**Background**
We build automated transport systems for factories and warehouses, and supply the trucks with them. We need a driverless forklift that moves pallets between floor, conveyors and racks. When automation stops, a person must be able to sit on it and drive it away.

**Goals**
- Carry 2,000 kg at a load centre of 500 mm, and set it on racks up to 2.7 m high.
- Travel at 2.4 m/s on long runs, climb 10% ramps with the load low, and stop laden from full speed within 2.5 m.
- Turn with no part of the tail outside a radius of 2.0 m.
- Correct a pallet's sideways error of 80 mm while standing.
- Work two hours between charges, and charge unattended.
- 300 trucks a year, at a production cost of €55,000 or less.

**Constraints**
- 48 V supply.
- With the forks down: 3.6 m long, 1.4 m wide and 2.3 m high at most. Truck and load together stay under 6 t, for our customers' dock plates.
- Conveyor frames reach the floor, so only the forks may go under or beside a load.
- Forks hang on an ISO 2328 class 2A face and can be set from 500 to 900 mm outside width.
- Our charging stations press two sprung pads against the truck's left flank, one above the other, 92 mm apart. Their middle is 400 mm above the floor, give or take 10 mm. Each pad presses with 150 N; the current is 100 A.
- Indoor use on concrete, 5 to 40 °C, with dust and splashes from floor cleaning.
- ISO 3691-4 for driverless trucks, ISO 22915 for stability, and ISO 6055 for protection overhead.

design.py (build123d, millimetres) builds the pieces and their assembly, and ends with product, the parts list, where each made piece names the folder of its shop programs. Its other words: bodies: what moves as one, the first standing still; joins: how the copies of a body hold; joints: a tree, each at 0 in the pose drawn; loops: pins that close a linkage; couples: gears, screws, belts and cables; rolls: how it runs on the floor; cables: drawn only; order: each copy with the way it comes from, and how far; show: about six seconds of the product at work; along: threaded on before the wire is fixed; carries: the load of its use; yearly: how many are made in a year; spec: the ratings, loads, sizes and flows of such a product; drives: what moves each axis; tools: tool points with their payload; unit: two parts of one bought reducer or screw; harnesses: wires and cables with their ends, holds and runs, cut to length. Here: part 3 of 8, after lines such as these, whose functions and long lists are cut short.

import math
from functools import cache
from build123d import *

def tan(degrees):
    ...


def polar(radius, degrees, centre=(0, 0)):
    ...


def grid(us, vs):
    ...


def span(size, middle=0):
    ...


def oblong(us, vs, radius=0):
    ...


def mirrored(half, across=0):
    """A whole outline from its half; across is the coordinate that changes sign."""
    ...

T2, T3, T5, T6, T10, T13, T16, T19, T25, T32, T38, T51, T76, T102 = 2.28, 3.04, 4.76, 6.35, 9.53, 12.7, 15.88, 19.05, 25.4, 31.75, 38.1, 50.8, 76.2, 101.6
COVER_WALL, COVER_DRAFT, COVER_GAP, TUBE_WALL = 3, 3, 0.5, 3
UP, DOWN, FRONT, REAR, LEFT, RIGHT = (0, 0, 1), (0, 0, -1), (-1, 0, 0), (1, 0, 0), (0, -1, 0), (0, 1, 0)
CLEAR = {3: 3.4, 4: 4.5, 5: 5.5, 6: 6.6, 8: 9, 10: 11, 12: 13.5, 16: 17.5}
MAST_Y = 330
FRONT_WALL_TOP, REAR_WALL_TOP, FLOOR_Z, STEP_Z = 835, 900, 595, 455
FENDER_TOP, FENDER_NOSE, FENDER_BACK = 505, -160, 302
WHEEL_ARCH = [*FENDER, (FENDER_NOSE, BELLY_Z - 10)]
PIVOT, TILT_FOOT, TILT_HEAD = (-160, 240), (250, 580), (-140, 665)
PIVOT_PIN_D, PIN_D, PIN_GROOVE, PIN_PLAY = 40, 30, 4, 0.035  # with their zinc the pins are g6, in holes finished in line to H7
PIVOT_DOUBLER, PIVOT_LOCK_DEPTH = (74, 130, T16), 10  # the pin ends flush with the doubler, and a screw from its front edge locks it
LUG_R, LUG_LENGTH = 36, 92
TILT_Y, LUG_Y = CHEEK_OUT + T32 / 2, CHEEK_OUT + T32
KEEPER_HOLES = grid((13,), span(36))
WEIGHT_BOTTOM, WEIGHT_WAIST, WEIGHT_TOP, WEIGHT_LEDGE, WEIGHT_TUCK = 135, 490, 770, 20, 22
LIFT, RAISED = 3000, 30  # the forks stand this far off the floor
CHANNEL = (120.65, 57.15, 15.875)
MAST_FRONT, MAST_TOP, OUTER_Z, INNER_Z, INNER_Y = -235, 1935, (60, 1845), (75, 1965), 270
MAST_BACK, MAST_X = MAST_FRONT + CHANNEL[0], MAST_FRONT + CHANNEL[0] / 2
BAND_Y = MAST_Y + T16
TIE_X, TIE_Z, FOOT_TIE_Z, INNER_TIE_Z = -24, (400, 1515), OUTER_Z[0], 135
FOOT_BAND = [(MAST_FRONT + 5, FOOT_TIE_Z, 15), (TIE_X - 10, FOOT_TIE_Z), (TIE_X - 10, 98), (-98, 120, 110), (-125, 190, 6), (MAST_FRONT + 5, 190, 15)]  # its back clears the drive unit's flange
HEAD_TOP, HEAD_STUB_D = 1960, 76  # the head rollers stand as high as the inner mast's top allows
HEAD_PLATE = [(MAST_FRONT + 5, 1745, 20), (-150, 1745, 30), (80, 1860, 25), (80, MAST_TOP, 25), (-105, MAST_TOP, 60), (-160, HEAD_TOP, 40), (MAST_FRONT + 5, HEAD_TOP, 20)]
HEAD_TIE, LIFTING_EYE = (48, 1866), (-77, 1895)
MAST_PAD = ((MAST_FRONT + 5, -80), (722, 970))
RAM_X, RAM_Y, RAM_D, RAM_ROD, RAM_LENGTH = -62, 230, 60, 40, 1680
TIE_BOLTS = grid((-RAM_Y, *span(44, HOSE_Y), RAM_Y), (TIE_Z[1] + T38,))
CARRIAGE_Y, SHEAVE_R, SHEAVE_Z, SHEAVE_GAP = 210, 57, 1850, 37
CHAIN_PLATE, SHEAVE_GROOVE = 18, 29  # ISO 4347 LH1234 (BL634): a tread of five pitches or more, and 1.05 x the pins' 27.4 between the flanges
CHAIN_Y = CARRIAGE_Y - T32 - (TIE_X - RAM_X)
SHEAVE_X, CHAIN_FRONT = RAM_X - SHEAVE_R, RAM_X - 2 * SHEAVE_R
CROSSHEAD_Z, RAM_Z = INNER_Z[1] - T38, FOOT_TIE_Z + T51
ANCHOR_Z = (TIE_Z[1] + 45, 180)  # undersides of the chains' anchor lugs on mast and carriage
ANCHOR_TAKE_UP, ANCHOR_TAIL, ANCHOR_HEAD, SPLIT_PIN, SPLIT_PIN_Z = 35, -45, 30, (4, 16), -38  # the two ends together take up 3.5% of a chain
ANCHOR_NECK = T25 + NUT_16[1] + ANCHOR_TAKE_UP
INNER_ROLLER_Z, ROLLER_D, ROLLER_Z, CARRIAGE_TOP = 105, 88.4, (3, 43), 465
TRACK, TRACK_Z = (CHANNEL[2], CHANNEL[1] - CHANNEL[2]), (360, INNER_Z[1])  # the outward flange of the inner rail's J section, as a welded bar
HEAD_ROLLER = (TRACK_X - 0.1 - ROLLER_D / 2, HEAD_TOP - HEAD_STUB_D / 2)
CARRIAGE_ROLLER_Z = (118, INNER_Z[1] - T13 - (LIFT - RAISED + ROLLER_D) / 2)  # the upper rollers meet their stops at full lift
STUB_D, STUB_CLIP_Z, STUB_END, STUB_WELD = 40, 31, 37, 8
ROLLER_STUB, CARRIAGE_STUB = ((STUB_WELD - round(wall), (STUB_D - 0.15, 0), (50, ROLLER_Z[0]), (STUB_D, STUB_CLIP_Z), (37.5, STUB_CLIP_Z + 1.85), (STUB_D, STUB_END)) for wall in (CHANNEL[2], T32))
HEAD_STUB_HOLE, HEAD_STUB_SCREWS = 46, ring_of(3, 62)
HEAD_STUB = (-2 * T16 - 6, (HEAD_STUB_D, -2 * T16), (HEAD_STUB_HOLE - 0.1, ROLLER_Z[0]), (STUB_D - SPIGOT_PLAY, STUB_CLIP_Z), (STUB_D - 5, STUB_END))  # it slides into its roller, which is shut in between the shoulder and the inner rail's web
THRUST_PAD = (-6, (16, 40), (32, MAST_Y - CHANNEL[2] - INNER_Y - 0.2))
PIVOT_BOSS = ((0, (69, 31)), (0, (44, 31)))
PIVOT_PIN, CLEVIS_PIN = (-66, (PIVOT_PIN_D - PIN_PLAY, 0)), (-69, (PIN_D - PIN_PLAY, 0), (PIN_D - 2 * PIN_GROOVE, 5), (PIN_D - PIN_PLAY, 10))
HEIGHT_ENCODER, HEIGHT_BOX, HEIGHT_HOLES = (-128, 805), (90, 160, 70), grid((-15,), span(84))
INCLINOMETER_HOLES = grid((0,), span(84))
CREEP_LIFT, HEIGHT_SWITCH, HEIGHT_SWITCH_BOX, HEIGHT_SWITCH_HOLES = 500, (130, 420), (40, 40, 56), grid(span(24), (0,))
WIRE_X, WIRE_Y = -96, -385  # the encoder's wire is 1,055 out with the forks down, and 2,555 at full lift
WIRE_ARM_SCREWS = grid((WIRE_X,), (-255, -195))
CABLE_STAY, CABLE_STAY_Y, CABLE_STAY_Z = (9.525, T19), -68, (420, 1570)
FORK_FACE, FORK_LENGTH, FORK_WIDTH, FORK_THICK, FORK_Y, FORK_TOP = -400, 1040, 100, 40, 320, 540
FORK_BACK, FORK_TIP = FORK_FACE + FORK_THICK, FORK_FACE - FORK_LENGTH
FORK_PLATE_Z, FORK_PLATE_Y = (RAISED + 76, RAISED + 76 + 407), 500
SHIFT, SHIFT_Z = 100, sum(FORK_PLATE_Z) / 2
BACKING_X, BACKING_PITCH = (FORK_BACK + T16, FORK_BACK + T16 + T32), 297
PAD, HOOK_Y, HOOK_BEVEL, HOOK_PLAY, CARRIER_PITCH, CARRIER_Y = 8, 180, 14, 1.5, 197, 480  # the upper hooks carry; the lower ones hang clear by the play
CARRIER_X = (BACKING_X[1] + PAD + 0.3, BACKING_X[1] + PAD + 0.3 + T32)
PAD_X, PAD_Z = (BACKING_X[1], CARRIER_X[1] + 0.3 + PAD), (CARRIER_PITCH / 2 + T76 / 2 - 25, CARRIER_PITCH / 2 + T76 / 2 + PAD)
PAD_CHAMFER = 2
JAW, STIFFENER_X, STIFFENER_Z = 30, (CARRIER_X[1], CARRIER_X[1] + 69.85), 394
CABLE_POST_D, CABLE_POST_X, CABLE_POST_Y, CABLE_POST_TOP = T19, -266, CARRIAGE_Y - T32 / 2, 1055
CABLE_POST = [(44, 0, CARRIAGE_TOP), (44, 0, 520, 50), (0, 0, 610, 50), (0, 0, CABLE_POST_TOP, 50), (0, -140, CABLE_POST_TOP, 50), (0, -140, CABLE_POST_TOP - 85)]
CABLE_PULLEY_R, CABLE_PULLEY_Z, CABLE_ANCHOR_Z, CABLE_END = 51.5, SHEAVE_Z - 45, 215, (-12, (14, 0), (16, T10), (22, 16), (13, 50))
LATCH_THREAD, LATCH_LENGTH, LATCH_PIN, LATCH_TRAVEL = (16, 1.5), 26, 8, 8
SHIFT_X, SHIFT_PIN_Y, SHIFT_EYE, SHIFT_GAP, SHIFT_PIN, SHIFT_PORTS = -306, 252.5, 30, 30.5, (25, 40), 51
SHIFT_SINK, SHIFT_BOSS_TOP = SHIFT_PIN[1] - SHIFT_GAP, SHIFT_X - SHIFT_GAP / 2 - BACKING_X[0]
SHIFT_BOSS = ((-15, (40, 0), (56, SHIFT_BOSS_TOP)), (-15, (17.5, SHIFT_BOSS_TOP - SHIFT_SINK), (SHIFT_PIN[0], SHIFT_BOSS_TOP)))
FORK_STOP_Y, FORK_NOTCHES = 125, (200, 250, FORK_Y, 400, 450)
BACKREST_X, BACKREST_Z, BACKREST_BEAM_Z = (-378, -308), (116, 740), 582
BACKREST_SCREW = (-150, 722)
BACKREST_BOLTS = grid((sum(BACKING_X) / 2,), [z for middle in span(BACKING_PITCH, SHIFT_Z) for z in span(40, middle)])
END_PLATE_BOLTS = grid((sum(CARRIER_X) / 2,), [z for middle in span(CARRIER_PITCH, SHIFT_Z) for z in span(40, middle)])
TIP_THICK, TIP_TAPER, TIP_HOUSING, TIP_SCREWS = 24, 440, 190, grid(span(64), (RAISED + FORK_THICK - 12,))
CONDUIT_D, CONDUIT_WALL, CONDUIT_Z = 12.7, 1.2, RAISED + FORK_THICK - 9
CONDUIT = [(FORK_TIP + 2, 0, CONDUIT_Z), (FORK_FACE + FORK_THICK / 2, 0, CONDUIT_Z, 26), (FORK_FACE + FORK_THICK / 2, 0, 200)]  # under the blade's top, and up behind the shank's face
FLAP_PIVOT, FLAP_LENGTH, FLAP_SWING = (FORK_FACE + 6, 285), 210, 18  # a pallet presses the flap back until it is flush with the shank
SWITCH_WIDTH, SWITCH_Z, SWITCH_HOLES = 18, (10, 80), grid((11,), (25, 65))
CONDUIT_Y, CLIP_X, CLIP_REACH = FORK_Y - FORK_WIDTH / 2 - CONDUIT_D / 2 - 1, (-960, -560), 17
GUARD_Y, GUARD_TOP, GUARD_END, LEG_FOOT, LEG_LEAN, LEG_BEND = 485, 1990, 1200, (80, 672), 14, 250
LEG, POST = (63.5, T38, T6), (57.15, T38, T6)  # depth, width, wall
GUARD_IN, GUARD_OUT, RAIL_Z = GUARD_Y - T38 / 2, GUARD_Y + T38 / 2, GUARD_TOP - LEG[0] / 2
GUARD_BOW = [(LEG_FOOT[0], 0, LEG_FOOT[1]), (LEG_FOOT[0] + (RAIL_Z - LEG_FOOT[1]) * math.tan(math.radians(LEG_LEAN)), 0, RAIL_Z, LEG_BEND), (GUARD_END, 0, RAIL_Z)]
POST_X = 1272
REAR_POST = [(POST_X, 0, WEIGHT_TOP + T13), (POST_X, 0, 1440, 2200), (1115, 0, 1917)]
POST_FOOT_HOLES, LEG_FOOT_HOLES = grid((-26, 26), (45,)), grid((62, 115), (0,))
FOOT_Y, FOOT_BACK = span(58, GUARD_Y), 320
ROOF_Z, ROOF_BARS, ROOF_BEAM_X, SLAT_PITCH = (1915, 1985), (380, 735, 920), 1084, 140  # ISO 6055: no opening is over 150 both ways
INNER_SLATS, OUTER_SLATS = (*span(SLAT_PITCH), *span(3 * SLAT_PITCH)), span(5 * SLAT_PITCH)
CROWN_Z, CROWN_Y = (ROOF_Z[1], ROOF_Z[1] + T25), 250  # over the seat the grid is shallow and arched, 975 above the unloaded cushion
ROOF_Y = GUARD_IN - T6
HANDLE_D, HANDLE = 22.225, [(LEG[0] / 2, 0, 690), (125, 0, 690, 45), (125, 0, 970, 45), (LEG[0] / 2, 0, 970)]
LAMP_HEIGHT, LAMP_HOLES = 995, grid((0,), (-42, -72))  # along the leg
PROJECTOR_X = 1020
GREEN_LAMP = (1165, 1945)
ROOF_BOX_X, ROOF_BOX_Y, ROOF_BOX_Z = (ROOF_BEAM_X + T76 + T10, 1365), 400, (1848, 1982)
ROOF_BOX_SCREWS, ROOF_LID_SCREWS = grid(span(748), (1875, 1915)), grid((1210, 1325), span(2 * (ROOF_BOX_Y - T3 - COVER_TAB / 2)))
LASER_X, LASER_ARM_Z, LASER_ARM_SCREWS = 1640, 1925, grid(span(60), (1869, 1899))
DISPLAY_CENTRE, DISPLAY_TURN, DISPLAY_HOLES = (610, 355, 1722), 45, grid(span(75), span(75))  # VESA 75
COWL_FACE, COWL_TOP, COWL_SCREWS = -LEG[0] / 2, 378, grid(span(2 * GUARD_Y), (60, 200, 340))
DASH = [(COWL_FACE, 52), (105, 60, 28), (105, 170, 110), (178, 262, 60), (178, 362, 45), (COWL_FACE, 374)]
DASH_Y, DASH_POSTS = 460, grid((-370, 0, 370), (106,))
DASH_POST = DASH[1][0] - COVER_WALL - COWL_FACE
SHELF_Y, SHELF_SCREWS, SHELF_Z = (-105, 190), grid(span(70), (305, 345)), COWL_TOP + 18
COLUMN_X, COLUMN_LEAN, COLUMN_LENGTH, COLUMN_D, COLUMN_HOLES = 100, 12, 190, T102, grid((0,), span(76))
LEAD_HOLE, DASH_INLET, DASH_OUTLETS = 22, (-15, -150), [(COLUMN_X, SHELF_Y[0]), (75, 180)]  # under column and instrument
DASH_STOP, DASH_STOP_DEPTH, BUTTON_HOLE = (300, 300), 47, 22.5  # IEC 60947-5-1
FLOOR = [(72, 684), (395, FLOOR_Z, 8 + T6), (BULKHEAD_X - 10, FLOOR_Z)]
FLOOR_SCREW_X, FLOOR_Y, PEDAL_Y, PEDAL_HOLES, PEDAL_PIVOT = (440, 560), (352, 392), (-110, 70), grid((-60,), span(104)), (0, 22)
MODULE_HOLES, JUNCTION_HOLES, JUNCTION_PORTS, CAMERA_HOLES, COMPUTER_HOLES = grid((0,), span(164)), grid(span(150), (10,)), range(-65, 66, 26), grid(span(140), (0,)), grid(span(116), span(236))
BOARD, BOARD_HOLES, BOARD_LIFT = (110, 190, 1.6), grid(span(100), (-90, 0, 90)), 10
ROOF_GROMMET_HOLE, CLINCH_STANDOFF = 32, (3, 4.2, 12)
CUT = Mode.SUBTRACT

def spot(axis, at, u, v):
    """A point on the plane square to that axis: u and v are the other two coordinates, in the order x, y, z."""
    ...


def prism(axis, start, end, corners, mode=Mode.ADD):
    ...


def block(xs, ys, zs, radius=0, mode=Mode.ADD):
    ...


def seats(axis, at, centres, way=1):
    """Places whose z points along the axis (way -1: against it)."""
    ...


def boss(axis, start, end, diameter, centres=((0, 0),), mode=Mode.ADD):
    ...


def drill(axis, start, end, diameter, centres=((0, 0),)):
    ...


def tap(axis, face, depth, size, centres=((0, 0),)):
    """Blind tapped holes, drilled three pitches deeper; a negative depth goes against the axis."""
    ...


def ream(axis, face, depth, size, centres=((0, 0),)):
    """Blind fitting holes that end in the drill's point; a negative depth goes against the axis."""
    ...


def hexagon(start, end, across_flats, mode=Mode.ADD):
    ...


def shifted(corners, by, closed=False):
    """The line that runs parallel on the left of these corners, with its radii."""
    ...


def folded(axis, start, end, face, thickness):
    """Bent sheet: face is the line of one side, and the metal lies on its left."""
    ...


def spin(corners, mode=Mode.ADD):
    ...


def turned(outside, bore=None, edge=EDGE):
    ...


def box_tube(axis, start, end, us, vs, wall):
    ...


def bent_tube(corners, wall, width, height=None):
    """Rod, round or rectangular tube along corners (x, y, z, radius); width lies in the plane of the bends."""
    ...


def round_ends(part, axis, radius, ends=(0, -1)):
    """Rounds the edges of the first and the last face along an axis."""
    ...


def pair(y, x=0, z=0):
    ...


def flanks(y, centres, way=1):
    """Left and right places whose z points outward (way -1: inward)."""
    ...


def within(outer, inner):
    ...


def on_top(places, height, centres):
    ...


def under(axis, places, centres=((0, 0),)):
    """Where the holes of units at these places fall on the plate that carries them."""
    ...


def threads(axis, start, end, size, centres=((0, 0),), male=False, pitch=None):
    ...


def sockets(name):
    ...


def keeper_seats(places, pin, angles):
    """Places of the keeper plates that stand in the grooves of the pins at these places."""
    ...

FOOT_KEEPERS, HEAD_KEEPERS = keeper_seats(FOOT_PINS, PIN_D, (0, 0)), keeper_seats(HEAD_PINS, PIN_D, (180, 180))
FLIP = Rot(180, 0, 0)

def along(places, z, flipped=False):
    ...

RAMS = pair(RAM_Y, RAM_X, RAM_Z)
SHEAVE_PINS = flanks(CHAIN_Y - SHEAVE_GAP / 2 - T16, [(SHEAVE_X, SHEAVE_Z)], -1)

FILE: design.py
KEEPERS = FOOT_KEEPERS + HEAD_KEEPERS + keeper_seats(SHEAVE_PINS, PIN_D, (-90, 90))
ANCHORS = pair(CHAIN_Y, RAM_X, ANCHOR_Z[0]) + pair(CHAIN_Y, CHAIN_FRONT, ANCHOR_Z[1])
TILT_LENGTH = math.dist(TILT_FOOT, TILT_HEAD)
TILT_WAY = (spot("y", 0, *TILT_HEAD) - spot("y", 0, *TILT_FOOT)).normalized()
TILT_CYLINDERS = [Location(Plane(spot("y", side * TILT_Y, *TILT_FOOT), TILT_WAY, (0, -side, 0))) for side in (-1, 1)]
HEIGHT_SWITCH_AT = [Location(Plane(spot("x", TIE_X, *HEIGHT_SWITCH), LEFT, FRONT))]
HEIGHT_AT, INCLINOMETER_AT = flanks(BAND_Y, [HEIGHT_ENCODER])[:1], [Location(Plane((TIE_X + T19, -270, TIE_Z[0] + T38), UP, REAR))]


def channel(length):
    depth, flange, wall = CHANNEL
    block(span(depth), (0, flange), (0, length))
    block(span(depth - 2 * wall), (wall, flange), (0, length), mode=CUT)


@cache
def make_outer_channel():
    with BuildPart() as rail:
        channel(OUTER_Z[1] - OUTER_Z[0])
    return rail.part


@cache
def make_head_plate():
    with BuildPart() as plate:
        prism("y", 0, T16, HEAD_PLATE)
        drill("y", 0, T16, HEAD_STUB_HOLE, [HEAD_ROLLER])
        drill("y", 0, T16, 8, under("y", HEAD_STUBS[:1], HEAD_STUB_SCREWS))
        drill("y", 0, T16, 40, [LIFTING_EYE])
    return plate.part


@cache
def make_head_pad():  # carries the outer rail's web on past the head roller
    with BuildPart() as pad:
        prism("y", 0, T16, oblong((MAST_FRONT, MAST_BACK), (OUTER_Z[1], HEAD_TOP)))
        drill("y", 0, T16, HEAD_STUB_HOLE, [HEAD_ROLLER])
    return pad.part


@cache
def make_head_tie():
    with BuildPart() as tie:
        block((0, T19), span(2 * MAST_Y), (0, 63.5))
    return tie.part


@cache
def make_tie_band():
    with BuildPart() as band:
        prism("y", 0, T16, [(MAST_FRONT + 5, 0, 15), (TIE_X + T19, 0), (TIE_X + T19, T76), (MAST_FRONT + 5, T76, 15)])
    return band.part


@cache
def make_lower_tie():
    with BuildPart() as tie:
        block((0, T19), span(2 * MAST_Y), (TIE_Z[0], TIE_Z[0] + T76))
        drill("x", 0, T19, 5, under("x", MAST_BOX, JUNCTION_HOLES))
        drill("x", 0, T19, 6, under("x", INCLINOMETER_AT, INCLINOMETER_HOLES))
        drill("x", 0, T19, CLEAR[5], under("x", HEIGHT_SWITCH_AT, HEIGHT_SWITCH_HOLES))
    return tie.part


@cache
def make_upper_tie():
    with BuildPart() as tie:
        block((0, T19), span(2 * MAST_Y), (0, T76))
        drill("x", 0, T19, CLEAR[8], [(y, T38) for y, _ in TIE_BOLTS])
    return tie.part


@cache
def make_foot_tie():
    with BuildPart() as tie:
        prism("z", 0, T51, mirrored([(MAST_BACK + 6, INNER_Y + 4), (MAST_BACK, INNER_Y + 4), (MAST_BACK, MAST_Y), (TIE_X, MAST_Y)], 1))
        drill("z", 0, T51, 25, under("z", RAMS))
    return tie.part


@cache
def make_foot_band():  # laps the rail's web and the foot tie's end, and is welded round on both
    with BuildPart() as band:
        prism("y", 0, T16, FOOT_BAND)
    return band.part


@cache
def make_anchor_lug():
    with BuildPart() as lug:
        block((-23, TIE_X - RAM_X), span(T51), (0, T25))
        drill("z", 0, T25, CLEAR[16])
    return lug.part


@cache
def make_chain_anchor():
    top = ANCHOR_NECK + ANCHOR_HEAD
    with BuildPart() as anchor:
        boss("z", ANCHOR_TAIL, ANCHOR_NECK, 16)
        prism("y", *span(26), mirrored([(11, ANCHOR_NECK), (11, top, 10)]))
        for y in span(11):
            block(span(22), span(4, y), (top - 20, top), mode=CUT)
        drill("x", *span(16), SPLIT_PIN[0], [(0, SPLIT_PIN_Z)])
    return anchor.part


@cache
def make_pivot_boss():
    with BuildPart() as part:
        turned(*PIVOT_BOSS)
    return part.part


@cache
def make_pivot_pin():
    with BuildPart() as pin:
        turned(PIVOT_PIN)
        ream("x", -PIVOT_PIN_D / 2, PIVOT_LOCK_DEPTH, CLEAR[8], [(0, -PIVOT_DOUBLER[2] / 2)])
        tap("z", 0, -16, 8)  # for the puller
    return pin.part


@cache
def make_clevis_pin():
    with BuildPart() as pin:
        turned(CLEVIS_PIN)
    return pin.part


@cache
def make_keeper():
    with BuildPart() as keeper:
        block((0, 23), span(56), (0, T5), 3)
        drill("z", 0, T5, CLEAR[6], KEEPER_HOLES)
    return keeper.part


@cache
def make_tilt_block():
    with BuildPart() as part:
        block((-LUG_LENGTH, 26), span(T102), (0, T51))
        drill("z", 0, T51, PIN_D)
    return part.part


@cache
def make_mast_pad():
    with BuildPart() as pad:
        (front, back), (low, high) = MAST_PAD
        prism("y", 0, T16, [(front, low, 6), (back, low, 6), (back, 890, 6), (MAST_BACK - 5, 890, 6), (MAST_BACK - 5, high, 6), (front, high, 6)])
        drill("y", 0, T16, 6, under("y", HEIGHT_AT, HEIGHT_HOLES))
    return pad.part


@cache
def make_height_encoder():
    wide, high, deep = HEIGHT_BOX
    with BuildPart() as encoder:
        block(span(wide), span(high), (0, deep), 5)
        boss("y", 0, high / 2 + 16, 14, [(WIRE_X - HEIGHT_ENCODER[0], -WIRE_Y - BAND_Y)])
        drill("z", 0, deep, CLEAR[6], HEIGHT_HOLES)
    return encoder.part


@cache
def make_inclinometer():
    with BuildPart() as sensor:
        block(span(50), span(102), (0, 5), 8)
        block(span(50), span(62), (5, 30), 5)
        drill("z", 0, 5, CLEAR[6], INCLINOMETER_HOLES)
    return sensor.part


@cache
def make_height_switch():
    wide, high, long = HEIGHT_SWITCH_BOX
    with BuildPart() as switch:
        block(span(wide), span(high), (0, long), 3)
        drill("z", 0, 12, 5, HEIGHT_SWITCH_HOLES)
        sockets("Height switch")
    return switch.part


@cache
def make_height_vane():
    y, z = HEIGHT_SWITCH
    with BuildPart() as vane:
        block((0, T13), span(T38, y), (z - (CREEP_LIFT - RAISED) / 2, z + 45))
    return vane.part


@cache
def make_cable_stay():
    with BuildPart() as stay:
        block((-CABLE_STAY[0], 0), span(CABLE_STAY[1]), CABLE_STAY_Z)
    return stay.part


@cache
def make_hose_union():
    with BuildPart() as union:
        block((-50, 0), span(62), span(24), 3)
        boss("z", *span(50), 12, grid((RAM_X - TIE_X,), span(15)))
        drill("x", -12, 0, 8, grid(span(44), (0,)))
    return union.part


@cache
def make_lift_barrel():
    lug = [(0, TIE_Z[1] + T38 - RAM_Z)]
    with BuildPart() as barrel:
        turned((-20, (24.8, 0), (RAM_D, RAM_LENGTH - 50), (RAM_D + 6, RAM_LENGTH)), edge=1)
        boss("x", 0, TIE_X - RAM_X, 24, lug)
        drill("x", TIE_X - RAM_X - 10, TIE_X - RAM_X, 8, lug)
        boss("y", *span(RAM_D + 20), 22, [(0, 45)])
        drill("z", 60, RAM_LENGTH - 50, 50)
        drill("z", 60, RAM_LENGTH, RAM_ROD + 0.1)
    return barrel.part


@cache
def make_lift_rod():
    top, piston = CROSSHEAD_Z - RAM_Z, 60 + RAISED / 2
    with BuildPart() as rod:
        turned((piston, (49.9, RAM_LENGTH - 50 - (LIFT - RAISED) / 2), (RAM_ROD, top)))
        drill("z", top - 30, top, 16)
    return rod.part


def cylinder_barrel(bore, rod, outside, eye, pin, room):
    """A welded cylinder along x with its rear eye about z; room is where the piston runs."""
    boss("z", *span(eye), 2 * pin)
    block((0, 50), span(1.4 * pin), span(eye))
    boss("x", 48, room[1] + 45, outside)
    drill("x", *room, bore)
    drill("x", room[1], room[1] + 45, rod + 0.1)
    drill("z", *span(eye), pin)


def cylinder_rod(bore, rod, eye, pin, piston, length):
    boss("x", *piston, bore - 0.1)
    boss("x", piston[1], length - 50, rod)
    boss("x", length - 50, length - pin / 2, eye - 3)
    boss("z", *span(eye), 2 * pin, [(length, 0)])
    drill("z", *span(eye), pin, [(length, 0)])


@cache
def make_tilt_barrel():
    with BuildPart() as barrel:
        boss("z", 33, 48, 20, grid((105, 150, 225), (0,)))
        boss("x", 150, 225, 10, [(0, 41)])  # the pipe to the rod side
        cylinder_barrel(63, 35, 75, 30, PIN_D, (105, 225))
    return barrel.part


@cache
def make_tilt_rod():
    with BuildPart() as rod:
        cylinder_rod(63, 35, 30, PIN_D, (152, 192), TILT_LENGTH)
    return rod.part


@cache
def make_inner_channel():
    with BuildPart() as rail:
        channel(INNER_Z[1] - INNER_Z[0])
        drill("y", 0, CHANNEL[2], STUB_D, [(0, INNER_ROLLER_Z - INNER_Z[0])])
    return rail.part


@cache
def make_roller_track():
    with BuildPart() as bar:
        block((0, TRACK[0]), (0, TRACK[1]), TRACK_Z)
    return bar.part


@cache
def make_carriage_stop():
    with BuildPart() as stop:
        block(span(CHANNEL[0] - 2 * CHANNEL[2] - 1), span(T32), (-T13, 0))
    return stop.part


@cache
def make_inner_tie():
    with BuildPart() as tie:
        block((0, T13), span(2 * INNER_Y - 16), (0, T76))
    return tie.part


@cache
def make_crosshead():
    with BuildPart() as head:
        block((MAST_BACK, MAST_BACK + 88.9), span(2 * INNER_Y), (0, T38))
        drill("z", 0, T38, CLEAR[16], under("z", RAMS))
        tap("z", T38, -14, 6, WIRE_ARM_SCREWS)
    return head.part


@cache
def make_sheave_cheek():
    high = CROSSHEAD_Z - SHEAVE_Z
    with BuildPart() as cheek:
        prism("y", 0, T16, [(-28, -30, 25), (30, -30, 25), (85, high), (MAST_BACK - SHEAVE_X, high), (MAST_BACK - SHEAVE_X, high + 32), (-28, high + 32, 15)])
        drill("y", 0, T16, PIN_D)
        drill("y", 0, T16, 6, under("z", keeper_seats([Pos()], PIN_D, [90]), KEEPER_HOLES))
    return cheek.part


@cache
def make_chain_sheave():
    with BuildPart() as sheave:
        turned((-18.4, (44, -17.5), (120, -SHEAVE_GROOVE / 2), (2 * SHEAVE_R - CHAIN_PLATE, SHEAVE_GROOVE / 2), (120, 17.5), (44, 18.4)), (-18.4, (PIN_D, 18.4)))
    return sheave.part


@cache
def make_pulley_bracket():
    high = CROSSHEAD_Z - SHEAVE_Z
    with BuildPart() as bracket:
        prism("y", 0, T16, [(-22, -65, 15), (20, -65, 15), (70, high), (8, high), (-22, 10, 40)])
        drill("y", 0, T16, 10, grid((0,), (0, CABLE_PULLEY_Z - SHEAVE_Z)))
    return bracket.part


@cache
def make_hose_pulley():
    with BuildPart() as pulley:
        turned((-19.8, (24, -18), (120, -15), (2 * SHEAVE_R - 13, 15), (120, 18), (24, 19.8)), (-19.8, (12, 19.8)))
    return pulley.part

@cache
def make_cable_pulley():
    with BuildPart() as pulley:
        turned((-7.7, (24, -7), (120, -4.5), (2 * CABLE_PULLEY_R - 6, 4.5), (120, 7), (24, 41.9)), (-7.7, (12, 41.9)))
    return pulley.part


@cache
def make_wire_arm():
    with BuildPart() as arm:
        block(span(26, WIRE_X), (WIRE_Y - 13, WIRE_ARM_SCREWS[1][1] + 13), (0, T6), 6)
        drill("z", 0, T6, CLEAR[6], [*WIRE_ARM_SCREWS, (WIRE_X, WIRE_Y)])
    return arm.part


STUBS = flanks(INNER_Y, [(MAST_X, INNER_ROLLER_Z)]) + flanks(CARRIAGE_Y, grid((MAST_X,), CARRIAGE_ROLLER_Z))
HEAD_STUBS = flanks(MAST_Y - T16, [HEAD_ROLLER], -1)


def stub(steps):
    with BuildPart() as part:
        turned(steps)
        drill("z", steps[0], STUB_END, THRUST_PAD[1][0])
    return part.part


@cache
def make_roller_stub():
    return stub(ROLLER_STUB)


@cache
def make_carriage_stub():
    return stub(CARRIAGE_STUB)


@cache
def make_head_stub():
    with BuildPart() as part:
        add(stub(HEAD_STUB))
        drill("z", HEAD_STUB[0], HEAD_STUB[1][1], CLEAR[8], HEAD_STUB_SCREWS)
    return part.part


@cache
def make_thrust_pad():
    with BuildPart() as pad:
        turned(THRUST_PAD)
        hexagon(THRUST_PAD[0], THRUST_PAD[0] + 8, 8, CUT)
    return pad.part


@cache
def make_mast_roller():
    back, face = ROLLER_Z
    with BuildPart() as roller:
        spin([(STUB_D / 2, back, 1.5), (ROLLER_D / 2, back, 1.5), (ROLLER_D / 2, face, 1.5), (30, face), (30, STUB_CLIP_Z), (STUB_D / 2, STUB_CLIP_Z)])
    return roller.part


# ================================================================ carriage, side shifter and forks

HOOKS = [Pos(0, y, SHIFT_Z) * turn for y in span(2 * HOOK_Y) for turn in (Pos(), FLIP * Pos(0, 0, HOOK_PLAY))]
SHIFT_CYLINDER = [Location(Plane((SHIFT_X, SHIFT_PIN_Y, SHIFT_Z), (0, -1, 0), (1, 0, 0)))]
FORKS = pair(FORK_Y)
CABLE_ENDS = [Pos(SHEAVE_X + CABLE_PULLEY_R, CABLE_STAY_Y, CABLE_STAY_Z[1]), Pos(SHEAVE_X - CABLE_PULLEY_R, CABLE_STAY_Y, CABLE_ANCHOR_Z)]
CONDUIT_WAY = (Vector(CONDUIT[2]) - Vector(CONDUIT[1][:3])).normalized()
FORK_LATCHES = pair(FORK_Y, FORK_BACK + 8, FORK_TOP)
PALLET_SWITCHES = pair(FORK_Y - (FORK_WIDTH + SWITCH_WIDTH) / 2, *FLAP_PIVOT)
SWITCH_SCREWS = [(FLAP_PIVOT[0] + x, FLAP_PIVOT[1] + z) for x, z in SWITCH_HOLES]
FORK_SIDE_HOLES = grid(CLIP_X, (CONDUIT_Z - CLIP_REACH,)) + SWITCH_SCREWS
FORK_THREADS = [*threads("x", FORK_TIP, FORK_TIP + 12, 5, TIP_SCREWS), *threads("z", FORK_TOP, FORK_PLATE_Z[1], LATCH_THREAD[0], [(FORK_BACK + 8, 0)], pitch=LATCH_THREAD[1]),
                *(thread for side in (-1, 1) for thread in threads("y", side * FORK_WIDTH / 2, side * (FORK_WIDTH / 2 - 12), 5, FORK_SIDE_HOLES))]
PALLET_SWITCH = "pallet contact switch with sprung flap and a socket for the tip sensor, CANopen, 24 V"
CLIPS = [at * Rot(0, 0, turn) for at, turn in zip(flanks(FORK_Y - FORK_WIDTH / 2, grid(CLIP_X, (CONDUIT_Z - CLIP_REACH,)), -1), (180, 180, 0, 0))]


@cache
def make_carriage_plate():  # each carrier bar lies in a slot and is welded on three faces; the side shift cylinder passes between them
    (low, high), nose = span(2 * PAD_Z[0] - 12, SHIFT_Z), CARRIER_X[0] - JAW
    with BuildPart() as plate:
        prism("y", 0, T32, [(nose, low, 15), (-236, low, 8), (-236, 82, 20), (-132, 82, 35), (-132, CARRIAGE_TOP, 35), (-236, CARRIAGE_TOP), (-236, high, 8), (nose, high, 15)])
        for z in span(CARRIER_PITCH, SHIFT_Z):
            prism("y", 0, T32, oblong((CARRIER_X[0] - 1, CARRIER_X[1]), span(T76, z)), CUT)
        prism("y", 0, T32, oblong((nose - 30, CARRIER_X[1]), span(66, SHIFT_Z), 20), CUT)
        drill("y", 0, T32, STUB_D, grid((MAST_X,), CARRIAGE_ROLLER_Z))
    return plate.part


@cache
def make_carrier_stiffener():  # leads the upper bar's pull into the flanks of both carriage plates
    with BuildPart() as bar:
        block(STIFFENER_X, span(2 * (CARRIAGE_Y - T32)), span(T25, STIFFENER_Z))
    return bar.part


@cache
def make_carrier_bar():
    with BuildPart() as bar:
        Box(T32, 2 * CARRIER_Y, T76)
        for side in (-1, 1):
            tap("y", side * CARRIER_Y, -side * 22, 10, grid((0,), span(40)))
    return bar.part


@cache
def make_shift_lug():
    with BuildPart() as lug:
        block((0, T38), span(T51), span(CARRIER_PITCH - T76))
        drill("x", 0, T38, 20)
        drill("x", 0, SHIFT_SINK, SHIFT_PIN[0])
    return lug.part


@cache
def make_carrier_end_plate():
    with BuildPart() as plate:
        prism("y", 0, T13, oblong((CARRIER_X[0], CARRIER_X[1] + 18), span(380, SHIFT_Z), 5))
        drill("y", 0, T13, CLEAR[10], END_PLATE_BOLTS)
    return plate.part


@cache
def make_cable_post():
    with BuildPart() as post:
        bent_tube(CABLE_POST, None, CABLE_POST_D)
    return post.part


@cache
def make_cable_anchor():
    with BuildPart() as anchor:
        block((CARRIER_X[1] - SHEAVE_X + CABLE_PULLEY_R, 18), span(T32), (0, T10))
        drill("z", 0, T10, 16)
    return anchor.part


@cache
def make_cable_lug():
    with BuildPart() as lug:
        block((-18, TIE_X - SHEAVE_X - CABLE_PULLEY_R), span(T32), (0, T10))
        drill("z", 0, T10, 16)
    return lug.part


@cache
def make_cable_end():
    with BuildPart() as socket:
        turned(CABLE_END)
    return socket.part


@cache
def make_shift_barrel():
    with BuildPart() as barrel:
        block(span(36, SHIFT_PIN_Y), span(26), (26, SHIFT_PORTS), 3)
        cylinder_barrel(50, 30, 60, SHIFT_EYE, SHIFT_PIN[0], (68, 108 + 2 * SHIFT))
    return barrel.part


@cache
def make_shift_rod():
    with BuildPart() as rod:
        cylinder_rod(50, 30, SHIFT_EYE, SHIFT_PIN[0], (68 + SHIFT, 108 + SHIFT), 2 * SHIFT_PIN_Y)
    return rod.part


@cache
def make_fork_plate():
    with BuildPart() as plate:
        prism("x", 0, T16, oblong(span(2 * FORK_PLATE_Y), FORK_PLATE_Z))
        for ys in ((-455, -295), span(200), (295, 455)):
            prism("x", 0, T16, oblong(ys, span(200, SHIFT_Z), 20), CUT)
        drill("x", 0, T16, 40.5, [(-SHIFT_PIN_Y, SHIFT_Z)])
        with Locations(*[(0, side * y, FORK_PLATE_Z[1]) for side in (-1, 1) for y in FORK_NOTCHES]):
            Box(2 * T16, 16, 20, mode=CUT)
    return plate.part


@cache
def make_backing_bar():
    with BuildPart() as bar:
        Box(T32, 2 * FORK_PLATE_Y, T76)
        for side in (-1, 1):
            tap("y", side * FORK_PLATE_Y, -side * 22, 12, grid((0,), span(40)))
    return bar.part


@cache
def make_shifter_hook():
    top, back = BACKING_PITCH / 2 + T76 / 2, PAD_X[1] + 20
    with BuildPart() as hook:
        prism("y", *span(T76), [(PAD_X[0], PAD_Z[1]), (PAD_X[1], PAD_Z[1], 2), (PAD_X[1], PAD_Z[0]), (back, PAD_Z[0], 4), (back, top, 25), (PAD_X[0], top)])
        chamfer(hook.edges().filter_by(Axis.Y).group_by(Axis.X)[0], HOOK_BEVEL)
        drill("x", PAD_X[1], back, 6, [(0, PAD_Z[0] + 14)])
    return hook.part


@cache
def make_wear_pad():
    with BuildPart() as pad:
        block(PAD_X, span(T76), PAD_Z)
        chamfer(pad.edges().filter_by(Axis.Y).group_by(Axis.Z)[-1], PAD_CHAMFER)
        block((PAD_X[0] + PAD, PAD_X[1] - PAD), span(T76), (PAD_Z[0], PAD_Z[1] - PAD), mode=CUT)
        drill("x", PAD_X[1] - PAD, PAD_X[1], 6.2, [(0, PAD_Z[0] + 14)])
    return pad.part


@cache
def make_shift_boss():
    with BuildPart() as part:
        turned(*SHIFT_BOSS)
        drill("z", -T16, SHIFT_BOSS_TOP, 20)
    return part.part


@cache
def make_camera_plate():  # its edges are the forks' inner stops
    with BuildPart() as plate:
        prism("x", 0, T10, oblong(span(2 * FORK_STOP_Y), span(260, SHIFT_Z), 8))
        prism("x", 0, T10, oblong(span(170), (250, 345), 15), CUT)
        drill("x", 0, T10, 5, under("x", SHIFTER_BOX, JUNCTION_HOLES) + under("x", CAMERA_AT, CAMERA_HOLES))
    return plate.part


@cache
def make_backrest_post():
    with BuildPart() as post:
        prism("y", 0, T13, oblong(BACKREST_X, (BACKREST_Z[0], BACKREST_Z[1] - T5), 8))
        drill("y", 0, T13, CLEAR[12], BACKREST_BOLTS)
    return post.part


@cache
def make_backrest_beam():
    front = BACKREST_X[0] - T5
    with BuildPart() as beam:
        folded("y", *span(2 * (FORK_PLATE_Y + T13)), [(BACKREST_X[1] + 10, BACKREST_Z[1]), (front, BACKREST_Z[1], 6 + T5), (front, BACKREST_BEAM_Z)], T5)
        drill("x", front, BACKREST_X[0], 6, [BACKREST_SCREW])
    return beam.part


@cache
def make_fork():
    top, (low, high), lip, hook = RAISED + FORK_THICK, FORK_PLATE_Z, FORK_BACK + T16 + 0.7, FORK_BACK + 36
    with BuildPart() as fork:
        prism("y", *span(FORK_WIDTH), [(FORK_TIP, top), (FORK_TIP, top - TIP_THICK), (FORK_TIP + TIP_TAPER, RAISED), (FORK_BACK, RAISED, 45), (FORK_BACK, low - 28), (hook, low - 28, 10), (hook, low + 12, 3), (lip, low + 12), (lip, low - 0.7), (FORK_BACK, low - 0.7),
                                 (FORK_BACK, high - 6), (FORK_BACK - 3, high - 3), (FORK_BACK - 3, high), (lip + 3, high), (lip + 3, high - 3), (lip, high - 6), (lip, high - 13), (hook, high - 13, 3), (hook, FORK_TOP, 10), (FORK_FACE, FORK_TOP, 20), (FORK_FACE, top, 20)])
        drill("z", high, FORK_TOP, LATCH_THREAD[0], [(FORK_BACK + 8, 0)])
        tap("x", FORK_TIP, 12, 5, TIP_SCREWS)
        for side in (-1, 1):
            tap("y", side * FORK_WIDTH / 2, -side * 12, 5, FORK_SIDE_HOLES)
    return fork.part


@cache
def make_latch_body(size, length, pin):
    with BuildPart() as body:
        hexagon(0, 8, size + 3)
        boss("z", -length, 0, size)
        drill("z", -length, 8, pin + 0.1)
    return body.part


@cache
def make_latch_pin(size, length):
    with BuildPart() as pin:
        turned((-length, (size, 8), (19, 25), (31, 37)))
    return pin.part


@cache
def make_tip_sensor():
    top, low = RAISED + FORK_THICK, RAISED + 2
    with BuildPart() as sensor:
        prism("z", top - TIP_THICK, top, mirrored([(0, 65), (-9, 65, 6), (-15, 18, 20)], 1))
        prism("y", *span(FORK_WIDTH), [(-9, top - TIP_THICK), (0, top - TIP_THICK), (TIP_HOUSING, top - TIP_THICK - (FORK_THICK - TIP_THICK) * TIP_HOUSING / TIP_TAPER), (TIP_HOUSING - 6, low, 4), (25, low, 20)])
        boss("x", -24, -10, 10, [(0, top - TIP_THICK / 2)])
        prism("x", -27, -23, oblong(span(44), (top - TIP_THICK, top), 6))
        drill("x", -7, 0, CLEAR[5], TIP_SCREWS)
        drill("x", -27, -7, 10, TIP_SCREWS)
    return sensor.part


@cache
def make_pallet_switch():
    with BuildPart() as switch:
        prism("y", *span(SWITCH_WIDTH), [(-5, -30), (4, -30), (6, SWITCH_Z[0]), (22, SWITCH_Z[0], 2), (22, SWITCH_Z[1], 3), (-5, SWITCH_Z[1], 3)])
        prism("y", *span(12), [(-6, -30), (-3, -30), (-3, -20), (7, -20), (7, 8), (-6, 8)], CUT)
        boss("y", *span(12), 5)
        drill("y", *span(SWITCH_WIDTH), CLEAR[5], SWITCH_HOLES)
    return switch.part


@cache
def make_pallet_flap():
    with BuildPart() as flap:
        boss("y", *span(11.8), 11)
        prism("x", -6, -3, mirrored([(5.9, 0), (5.9, -34), (SWITCH_WIDTH / 2, -40), (SWITCH_WIDTH / 2, -FLAP_LENGTH, 4)]))
        drill("y", *span(12), 5.1)
    return flap.part


@cache
def make_fork_conduit():
    with BuildPart() as conduit:
        bent_tube(CONDUIT, CONDUIT_WALL, CONDUIT_D)
    return conduit.part


@cache
def make_conduit_bush():
    with BuildPart() as bush:
        turned((-6, (CONDUIT_D - 2 * CONDUIT_WALL, 0), (CONDUIT_D, 4)), (-6, (5.6, 4)))
    return bush.part


@cache
def make_conduit_clip():
    eye = [(CLIP_REACH, CONDUIT_D / 2 + 1)]
    with BuildPart() as clip:
        block(span(12), (-7, CLIP_REACH - 2), (0, 2))
        boss("x", *span(12), CONDUIT_D + 1.8, eye)
        drill("x", *span(12), CONDUIT_D, eye)
        drill("z", 0, 2, CLEAR[5])
    return clip.part


# ================================================================ overhead guard

ON_LEG = Pos(LEG_FOOT[0], 0, LEG_FOOT[1]) * Rot(0, LEG_LEAN, 0)
LEGS = within([ON_LEG], pair(GUARD_Y))
POST_FEET = [at * Rot(0, 0, turn) for at, turn in zip(pair(GUARD_Y, POST_X, WEIGHT_TOP), (0, 180))]
LAMP_BRACKETS = within(LEGS, [Pos(COWL_FACE, 0, LAMP_HEIGHT)])
LAMP_SHELF, LAMP_STEMS = Rot(0, -LEG_LEAN, 0), grid((-46, -70), (0,))
STATIONS = flanks(GUARD_OUT, [(POST_X, 1060)])
STATION_HOLES = grid((0,), span(50))
DISPLAY_AT = [Pos(*DISPLAY_CENTRE) * Rot(0, 0, DISPLAY_TURN) * Rot(90, 0, 0)]


def on_leg(x, z):
    p = (ON_LEG * Pos(x, 0, z)).position
    return p.X, p.Z


def foot_line(radius):
    x, z = on_leg(-48, -T13)
    return [(FOOT_BACK, STEP_Z + T5), (FOOT_BACK, z - (FOOT_BACK - x) * tan(LEG_LEAN), 45), (x, z, radius), (x - (z - FENDER_TOP - 1.2) * tan(LEG_LEAN), FENDER_TOP + 1.2)]


@cache
def make_foot_strap():
    wide = FOOT_Y[1] - FOOT_Y[0]
    with BuildPart() as strap:
        folded("y", 0, wide, foot_line(6 + T5), T5)
        with Locations(*[ON_LEG * Pos(x, wide / 2, -T13) for x, _ in LEG_FOOT_HOLES]):
            Cylinder(CLEAR[12] / 2, 4 * T5, mode=CUT)
    return strap.part


@cache
def make_foot_cheek():
    line = foot_line(6 + T5)
    with BuildPart() as cheek:
        prism("y", 0, T6, [*line, (line[-1][0], STEP_Z + T5)])
        prism("y", 0, T6, WHEEL_ARCH, CUT)
    return cheek.part


@cache
def make_foot_nut_plate():
    with BuildPart() as plate:
        block((-25, 140), span(T38), (0, T13))
        drill("z", 0, T13, 12, LEG_FOOT_HOLES)
    return plate.part


@cache
def make_guard_bow():
    heights = sorted({z for _, z in COWL_SCREWS}) + [LAMP_HEIGHT + dz for _, dz in LAMP_HOLES]
    with BuildPart() as bow:
        bent_tube(GUARD_BOW, LEG[2], *LEG[:2])
        with Locations(*within([ON_LEG], seats("x", COWL_FACE, grid((0,), heights)))):
            Cylinder(3, 3 * LEG[2], mode=CUT)
        drill("y", *span(LEG[1]), 6, WING_HOLES)
    return bow.part


@cache
def make_leg_foot():
    with BuildPart() as foot:
        block((-39, 138), span(57.15), (0, T13))
        drill("z", 0, T13, CLEAR[12], LEG_FOOT_HOLES)
    return foot.part


@cache
def make_rear_post():
    with BuildPart() as post:
        bent_tube(REAR_POST, POST[2], *POST[:2])
        drill("y", *span(T38), 5, under("y", STATIONS[:1], STATION_HOLES))
    return post.part


@cache
def make_post_foot():
    with BuildPart() as foot:
        block(span(96), (-T38 / 2, 68), (0, T13), 8)
        drill("z", 0, T13, CLEAR[12], POST_FOOT_HOLES)
    return foot.part


@cache
def make_roof_side():
    with BuildPart() as side:
        prism("y", 0, T6, [(ROOF_BARS[0], ROOF_Z[0]), (1010, ROOF_Z[0], 40), (1085, 1855, 15), (ROOF_BOX_X[0], 1855, 10), (ROOF_BOX_X[0], ROOF_Z[1]), (ROOF_BARS[0], ROOF_Z[1])])
    return side.part


@cache
def make_corner_plate():
    with BuildPart() as plate:
        prism("y", 0, T10, [(985, 1938, 6), (1060, 1938, 20), (1100, 1880, 10), (1160, 1880, 10), (GUARD_END - 5, 1925, 10), (GUARD_END - 5, 1978, 6), (985, 1978, 6)])
        drill("y", 0, T10, 8, [GREEN_LAMP])
    return plate.part


@cache
def make_tube_plug():
    with BuildPart() as plug:
        block(span(LEG[1]), span(LEG[0]), (0, 4), 2 * LEG[2])
        block(span(LEG[1] - 2 * LEG[2]), span(LEG[0] - 2 * LEG[2]), (-14, 0), LEG[2])  # ribs left out
    return plug.part


@cache
def make_roof_bar():
    with BuildPart() as bar:
        block((0, T13), span(2 * ROOF_Y), (-63.5, 0))
    return bar.part


@cache
def make_crown_bar():
    low, high = CROWN_Z
    with BuildPart() as bar:
        prism("x", 0, T38, mirrored([(CROWN_Y, low, 200), (OUTER_SLATS[1] - T13, low - T32, 40), (ROOF_Y, low - T51), (ROOF_Y, low), (CROWN_Y, high, 600)]))
    return bar.part


@cache
def make_roof_beam():
    with BuildPart() as beam:
        box_tube("y", -ROOF_Y, ROOF_Y, (ROOF_BEAM_X, ROOF_BEAM_X + T76), (ROOF_Z[1] - T51, ROOF_Z[1]), T5)
    return beam.part


@cache
def make_box_hanger():
    with BuildPart() as hanger:
        block((-T10, 0), span(T38), (ROOF_BOX_Z[0] + 10, ROOF_BOX_Z[1] - 6))
        drill("x", -T10, 0, 8, [(0, z) for _, z in ROOF_BOX_SCREWS[:2]])
    return hanger.part


@cache
def make_long_slat():
    with BuildPart() as slat:
        block((ROOF_BARS[0] + T13, ROOF_BARS[1]), span(T13), (-T32, 0))
    return slat.part


@cache
def make_rising_slat():
    front, back = ROOF_BARS[0] + T13, ROOF_BARS[1]
    with BuildPart() as slat:
        prism("y", *span(T13), [(front, ROOF_Z[1] - T38), (back, CROWN_Z[0]), (back, CROWN_Z[1]), (front, ROOF_Z[1])])
    return slat.part


@cache
def make_crown_slat():  # the rear ones end on top of the roof beam
    with BuildPart() as slat:
        block((T38, ROOF_BARS[2] - ROOF_BARS[1]), span(T13), CROWN_Z)
    return slat.part


@cache
def make_short_slat():
    with BuildPart() as slat:
        block((ROOF_BARS[2] + T38, ROOF_BEAM_X), span(T13), (-T32, 0))
        tap("z", -T32, 10, 6, [(PROJECTOR_X, 0)])
    return slat.part


@cache
def make_grab_handle():
    with BuildPart() as handle:
        bent_tube(HANDLE, 2.5, HANDLE_D)
    return handle.part


@cache
def make_display_hanger():
    with BuildPart() as hanger:
        prism("z", -T10, 0, mirrored([(52, -52, 10), (52, 60, 20), (25, ROOF_Z[1] - T32 - DISPLAY_CENTRE[2])]))
        drill("z", -T10, 0, CLEAR[4], DISPLAY_HOLES)
    return hanger.part


@cache
def make_display():
    with BuildPart() as display:
        block(span(290), span(270), (0, 52), 14)
        round_ends(display, "z", 5)
        block(span(225), span(185), (49, 52), 3, CUT)
        drill("z", 0, 9, 4, DISPLAY_HOLES)
        sockets("Display")
    return display.part


@cache
def make_lamp_bracket():
    with BuildPart() as bracket:
        folded("y", *span(34), [(0, -84), (0, 0, 8 + T6), polar(84, 180 + LEG_LEAN)], T6)
        drill("x", -T6, 0, CLEAR[6], LAMP_HOLES)
        with Locations(*on_top([LAMP_SHELF], 0, LAMP_STEMS)):
            Cylinder(3, 3 * T6, mode=CUT)
    return bracket.part


LAMP_STEM = threads("z", 0, -6, 6, male=True)
HEAD_LAMPS = on_top(within(LAMP_BRACKETS, [LAMP_SHELF]), 0, LAMP_STEMS[:1])
AMBER_LAMPS = within(LAMP_BRACKETS, [LAMP_SHELF * Pos(LAMP_STEMS[1][0], 0, -T6) * FLIP])
PROJECTORS = seats("z", ROOF_Z[1] - T32, grid((PROJECTOR_X,), OUTER_SLATS), -1)


@cache
def make_head_lamp():
    with BuildPart() as lamp:
        prism("x", 0, 42, oblong(span(104), (24, 122), 18))
        round_ends(lamp, "x", 14, [-1])
        turned((-6, (6, 0), (24, 30)))
    return lamp.part


@cache
def make_head_lamp_lens():
    with BuildPart() as lens:
        prism("x", -7, 0, oblong(span(94), (31, 117), 14))
        round_ends(lens, "x", 4, [0])
    return lens.part


@cache
def make_amber_lamp():
    with BuildPart() as lamp:
        block((-10, 34), span(60), (0, 88), 8)
        round_ends(lamp, "z", 5, [-1])
        boss("z", -6, 0, 6)
    return lamp.part


@cache
def make_line_projector():
    with BuildPart() as lamp:
        prism("y", *span(56), [(-42, 0, 3), (46, 0, 3), (28, 84, 8), (-28, 84, 8)])
        prism("z", 82, 84, oblong(span(36), span(40), 5), CUT)
        boss("z", -6, 0, 6)
    return lamp.part


@cache
def make_green_lamp():
    with BuildPart() as lamp:
        spin([(0, -9), (4, -9), (4, 0), (38, 0), (38, 16), (35, 16), (35, 58, 28), (0, 58)])
    return lamp.part


ROOF_TRAY = [(ROOF_BOX_X[0], ROOF_BOX_Z[1]), (ROOF_BOX_X[0], ROOF_BOX_Z[0], 4 + T3), (ROOF_BOX_X[1], ROOF_BOX_Z[0], 4 + T3), (ROOF_BOX_X[1], ROOF_BOX_Z[1])]


@cache
def make_roof_box():
    (front, back), floor = ROOF_BOX_X, (ROOF_BOX_Z[0], ROOF_BOX_Z[0] + T3)
    with BuildPart() as box:
        folded("y", -ROOF_BOX_Y + T3, ROOF_BOX_Y - T3, ROOF_TRAY, T3)
        drill("x", front, front + T3, CLEAR[8], ROOF_BOX_SCREWS)
        drill("x", back - T3, back, CLEAR[6], LASER_ARM_SCREWS)
        drill("z", *floor, CLINCH_STANDOFF[1], under("z", BOARDS[1:], BOARD_HOLES))
        drill("z", *floor, CLEAR[5], under("z", COMPUTER_AT, COMPUTER_HOLES))
        with Locations(*ROOF_GROMMETS):
            Cylinder(ROOF_GROMMET_HOLE / 2, 3 * T3, mode=CUT)
    return box.part


@cache
def make_roof_box_end():
    with BuildPart() as end:
        prism("y", 0, T3, ROOF_TRAY)
        for z in range(1872, 1950, 12):
            prism("y", 0, T3, oblong(span(110, sum(ROOF_BOX_X) / 2), span(5, z), 2.5), CUT)
    return end.part


@cache
def make_roof_box_lid():
    with BuildPart() as lid:
        block((ROOF_BOX_X[0] + 1, ROOF_BOX_X[1] + 3), span(2 * ROOF_BOX_Y + 6), (0, T3), 6)
        drill("z", 0, T3, CLEAR[6], ROOF_LID_SCREWS)
    return lid.part


@cache
def make_arm_backing():
    with BuildPart() as plate:
        prism("x", 0, T10, oblong(span(200), (ROOF_BOX_Z[0] + 9, ROOF_BOX_Z[0] + 64), 5))
        drill("x", 0, T10, 6, LASER_ARM_SCREWS)
    return plate.part


@cache
def make_laser_arm():
    with BuildPart() as arm:
        folded("y", *span(100), [(LASER_X + 50, LASER_ARM_Z), (ROOF_BOX_X[1], LASER_ARM_Z, 8 + T6), (ROOF_BOX_X[1], ROOF_BOX_Z[0] + 10)], T6)
        drill("x", ROOF_BOX_X[1], ROOF_BOX_X[1] + T6, CLEAR[6], LASER_ARM_SCREWS)
        drill("z", LASER_ARM_Z - T6, LASER_ARM_Z, CLEAR[6], grid((LASER_X,), span(60)))
    return arm.part


@cache
def make_navigation_laser():
    with BuildPart() as laser:
        spin([(0, 0), (52, 0, 3), (52, 42), (49, 42), (49, 88), (52, 88), (52, 110, 12), (0, 110)])
        drill("z", 0, 12, 6, grid((0,), span(60)))
        sockets("Navigation laser")
    return laser.part


def station(low, high):
    block(span(84), (low, high), (0, 66), 8)
    drill("z", 0, 6, CLEAR[5], STATION_HOLES)
    drill("z", 6, 66, 10, STATION_HOLES)


@cache
def make_control_station():
    with BuildPart() as box:
        station(-58, 181)
    return box.part


@cache
def make_control_button():
    with BuildPart() as button:
        turned((0, (29, 9), (22, 13)), edge=1)
    return button.part


@cache
def make_stop_station():
    with BuildPart() as box:
        station(-40, 40)
    return box.part


@cache
def make_stop_button():
    with BuildPart() as button:
        spin([(0, 0), (14, 0), (14, 16), (19.5, 16), (19.5, 30, 8), (0, 30)])
    return button.part


# ================================================================ cowl, dash and controls

SHELVES = [ON_LEG * Pos(0, y, 0) for y in SHELF_Y]
COLUMN_AT = [SHELVES[0] * Pos(COLUMN_X, 0, SHELF_Z) * Rot(0, COLUMN_LEAN, 0)]
WHEEL_SENSOR_AT = along(COLUMN_AT, COLUMN_LENGTH + T10)
INSTRUMENT_AT, INSTRUMENT_HOLES = [ON_LEG * Pos(*DASH_OUTLETS[1], SHELF_Z)], grid((0,), span(190))
DASH_STOP_AT = within([ON_LEG], seats("x", DASH[3][0], [DASH_STOP]))
TOE_BOARD = Pos(FLOOR[1][0], 0, FLOOR_Z) * Rot(0, math.degrees(math.atan2(FLOOR[0][1] - FLOOR_Z, FLOOR[1][0] - FLOOR[0][0])), 0)
PEDALS = [TOE_BOARD * Pos(-35, y, T6) for y in PEDAL_Y]


@cache
def make_cowl():
    xs = (COWL_FACE - T10, COWL_FACE)
    with BuildPart() as cowl:
        prism("x", *xs, mirrored([(335, -90, 20), (335, 45, 15), (445, 45, 15), (445, 15, 8), (GUARD_OUT, 15, 8), (GUARD_OUT, COWL_TOP, 20)]))
        drill("x", *xs, CLEAR[6], COWL_SCREWS + DASH_POSTS)
        drill("x", *xs, 8, [(y + u, z) for y in SHELF_Y for u, z in SHELF_SCREWS])
    return cowl.part


def dash_body(inset, trim=0):
    """The dash's outside, or with inset and trim the tool that it is formed over."""
    line, (_, low), (_, high) = shifted(DASH, inset), DASH[0], DASH[-1]
    with BuildPart() as body:
        prism("y", *span(2 * DASH_Y + 40), [(COWL_FACE - 40, line[0][1] - 40 * (DASH[1][1] - low) / (DASH[1][0] - COWL_FACE)), *line[1:-1], (COWL_FACE - 40, line[-1][1] + 40 * (high - DASH[-2][1]) / (DASH[-2][0] - COWL_FACE))])
        prism("z", 0, 500, mirrored([(COWL_FACE - 50, DASH_Y - inset + 50 * tan(COVER_DRAFT)), (COWL_FACE + 300, DASH_Y - inset - 300 * tan(COVER_DRAFT))], 1), Mode.INTERSECT)
        ends = body.faces().sort_by(Axis.Y)
        fillet([e for face in (ends[0], ends[-1]) for e in face.edges() if e.center().X > COWL_FACE - 39], 22 - inset)
        split(bisect_by=Plane.YZ.offset(COWL_FACE + COVER_GAP - trim))
    return body.part


@cache
def make_dash():
    with BuildPart() as dash:
        add(dash_body(0))
        add(dash_body(COVER_WALL), mode=CUT)
        drill("x", DASH[1][0] - 10, DASH[1][0] + 10, CLEAR[6], DASH_POSTS)
        drill("z", 40, 70, LEAD_HOLE, [DASH_INLET])
        drill("z", 350, 380, LEAD_HOLE, DASH_OUTLETS)
        drill("x", DASH[3][0] - 10, DASH[3][0], BUTTON_HOLE, [DASH_STOP])
    return dash.part


DASH_STOP_UNIT = "emergency stop button 22 mm, 40 mm head, 2 NC, with M8 plug"


@cache
def make_dash_stop_body():
    with BuildPart() as body:
        turned((-DASH_STOP_DEPTH, (20, -13), (22, 0), (29.5, 9)))
    return body.part


@cache
def make_dash_post():
    with BuildPart() as post:
        boss("z", 0, DASH_POST, 15.875)
        tap("z", 0, 15, 6)
        tap("z", DASH_POST, -15, 6)
    return post.part


def shelf(ys):
    folded("y", *ys, [(165, SHELF_Z), (COWL_FACE - T10 - T6, SHELF_Z, 11 + T6), (COWL_FACE - T10 - T6, 285)], T6)
    drill("x", COWL_FACE - 20, COWL_FACE, CLEAR[8], SHELF_SCREWS)


@cache
def make_column_shelf():
    with BuildPart() as part:
        shelf(span(130))
        drill("z", SHELF_Z - T6, SHELF_Z, LEAD_HOLE, [(COLUMN_X, 0)])
    return part.part
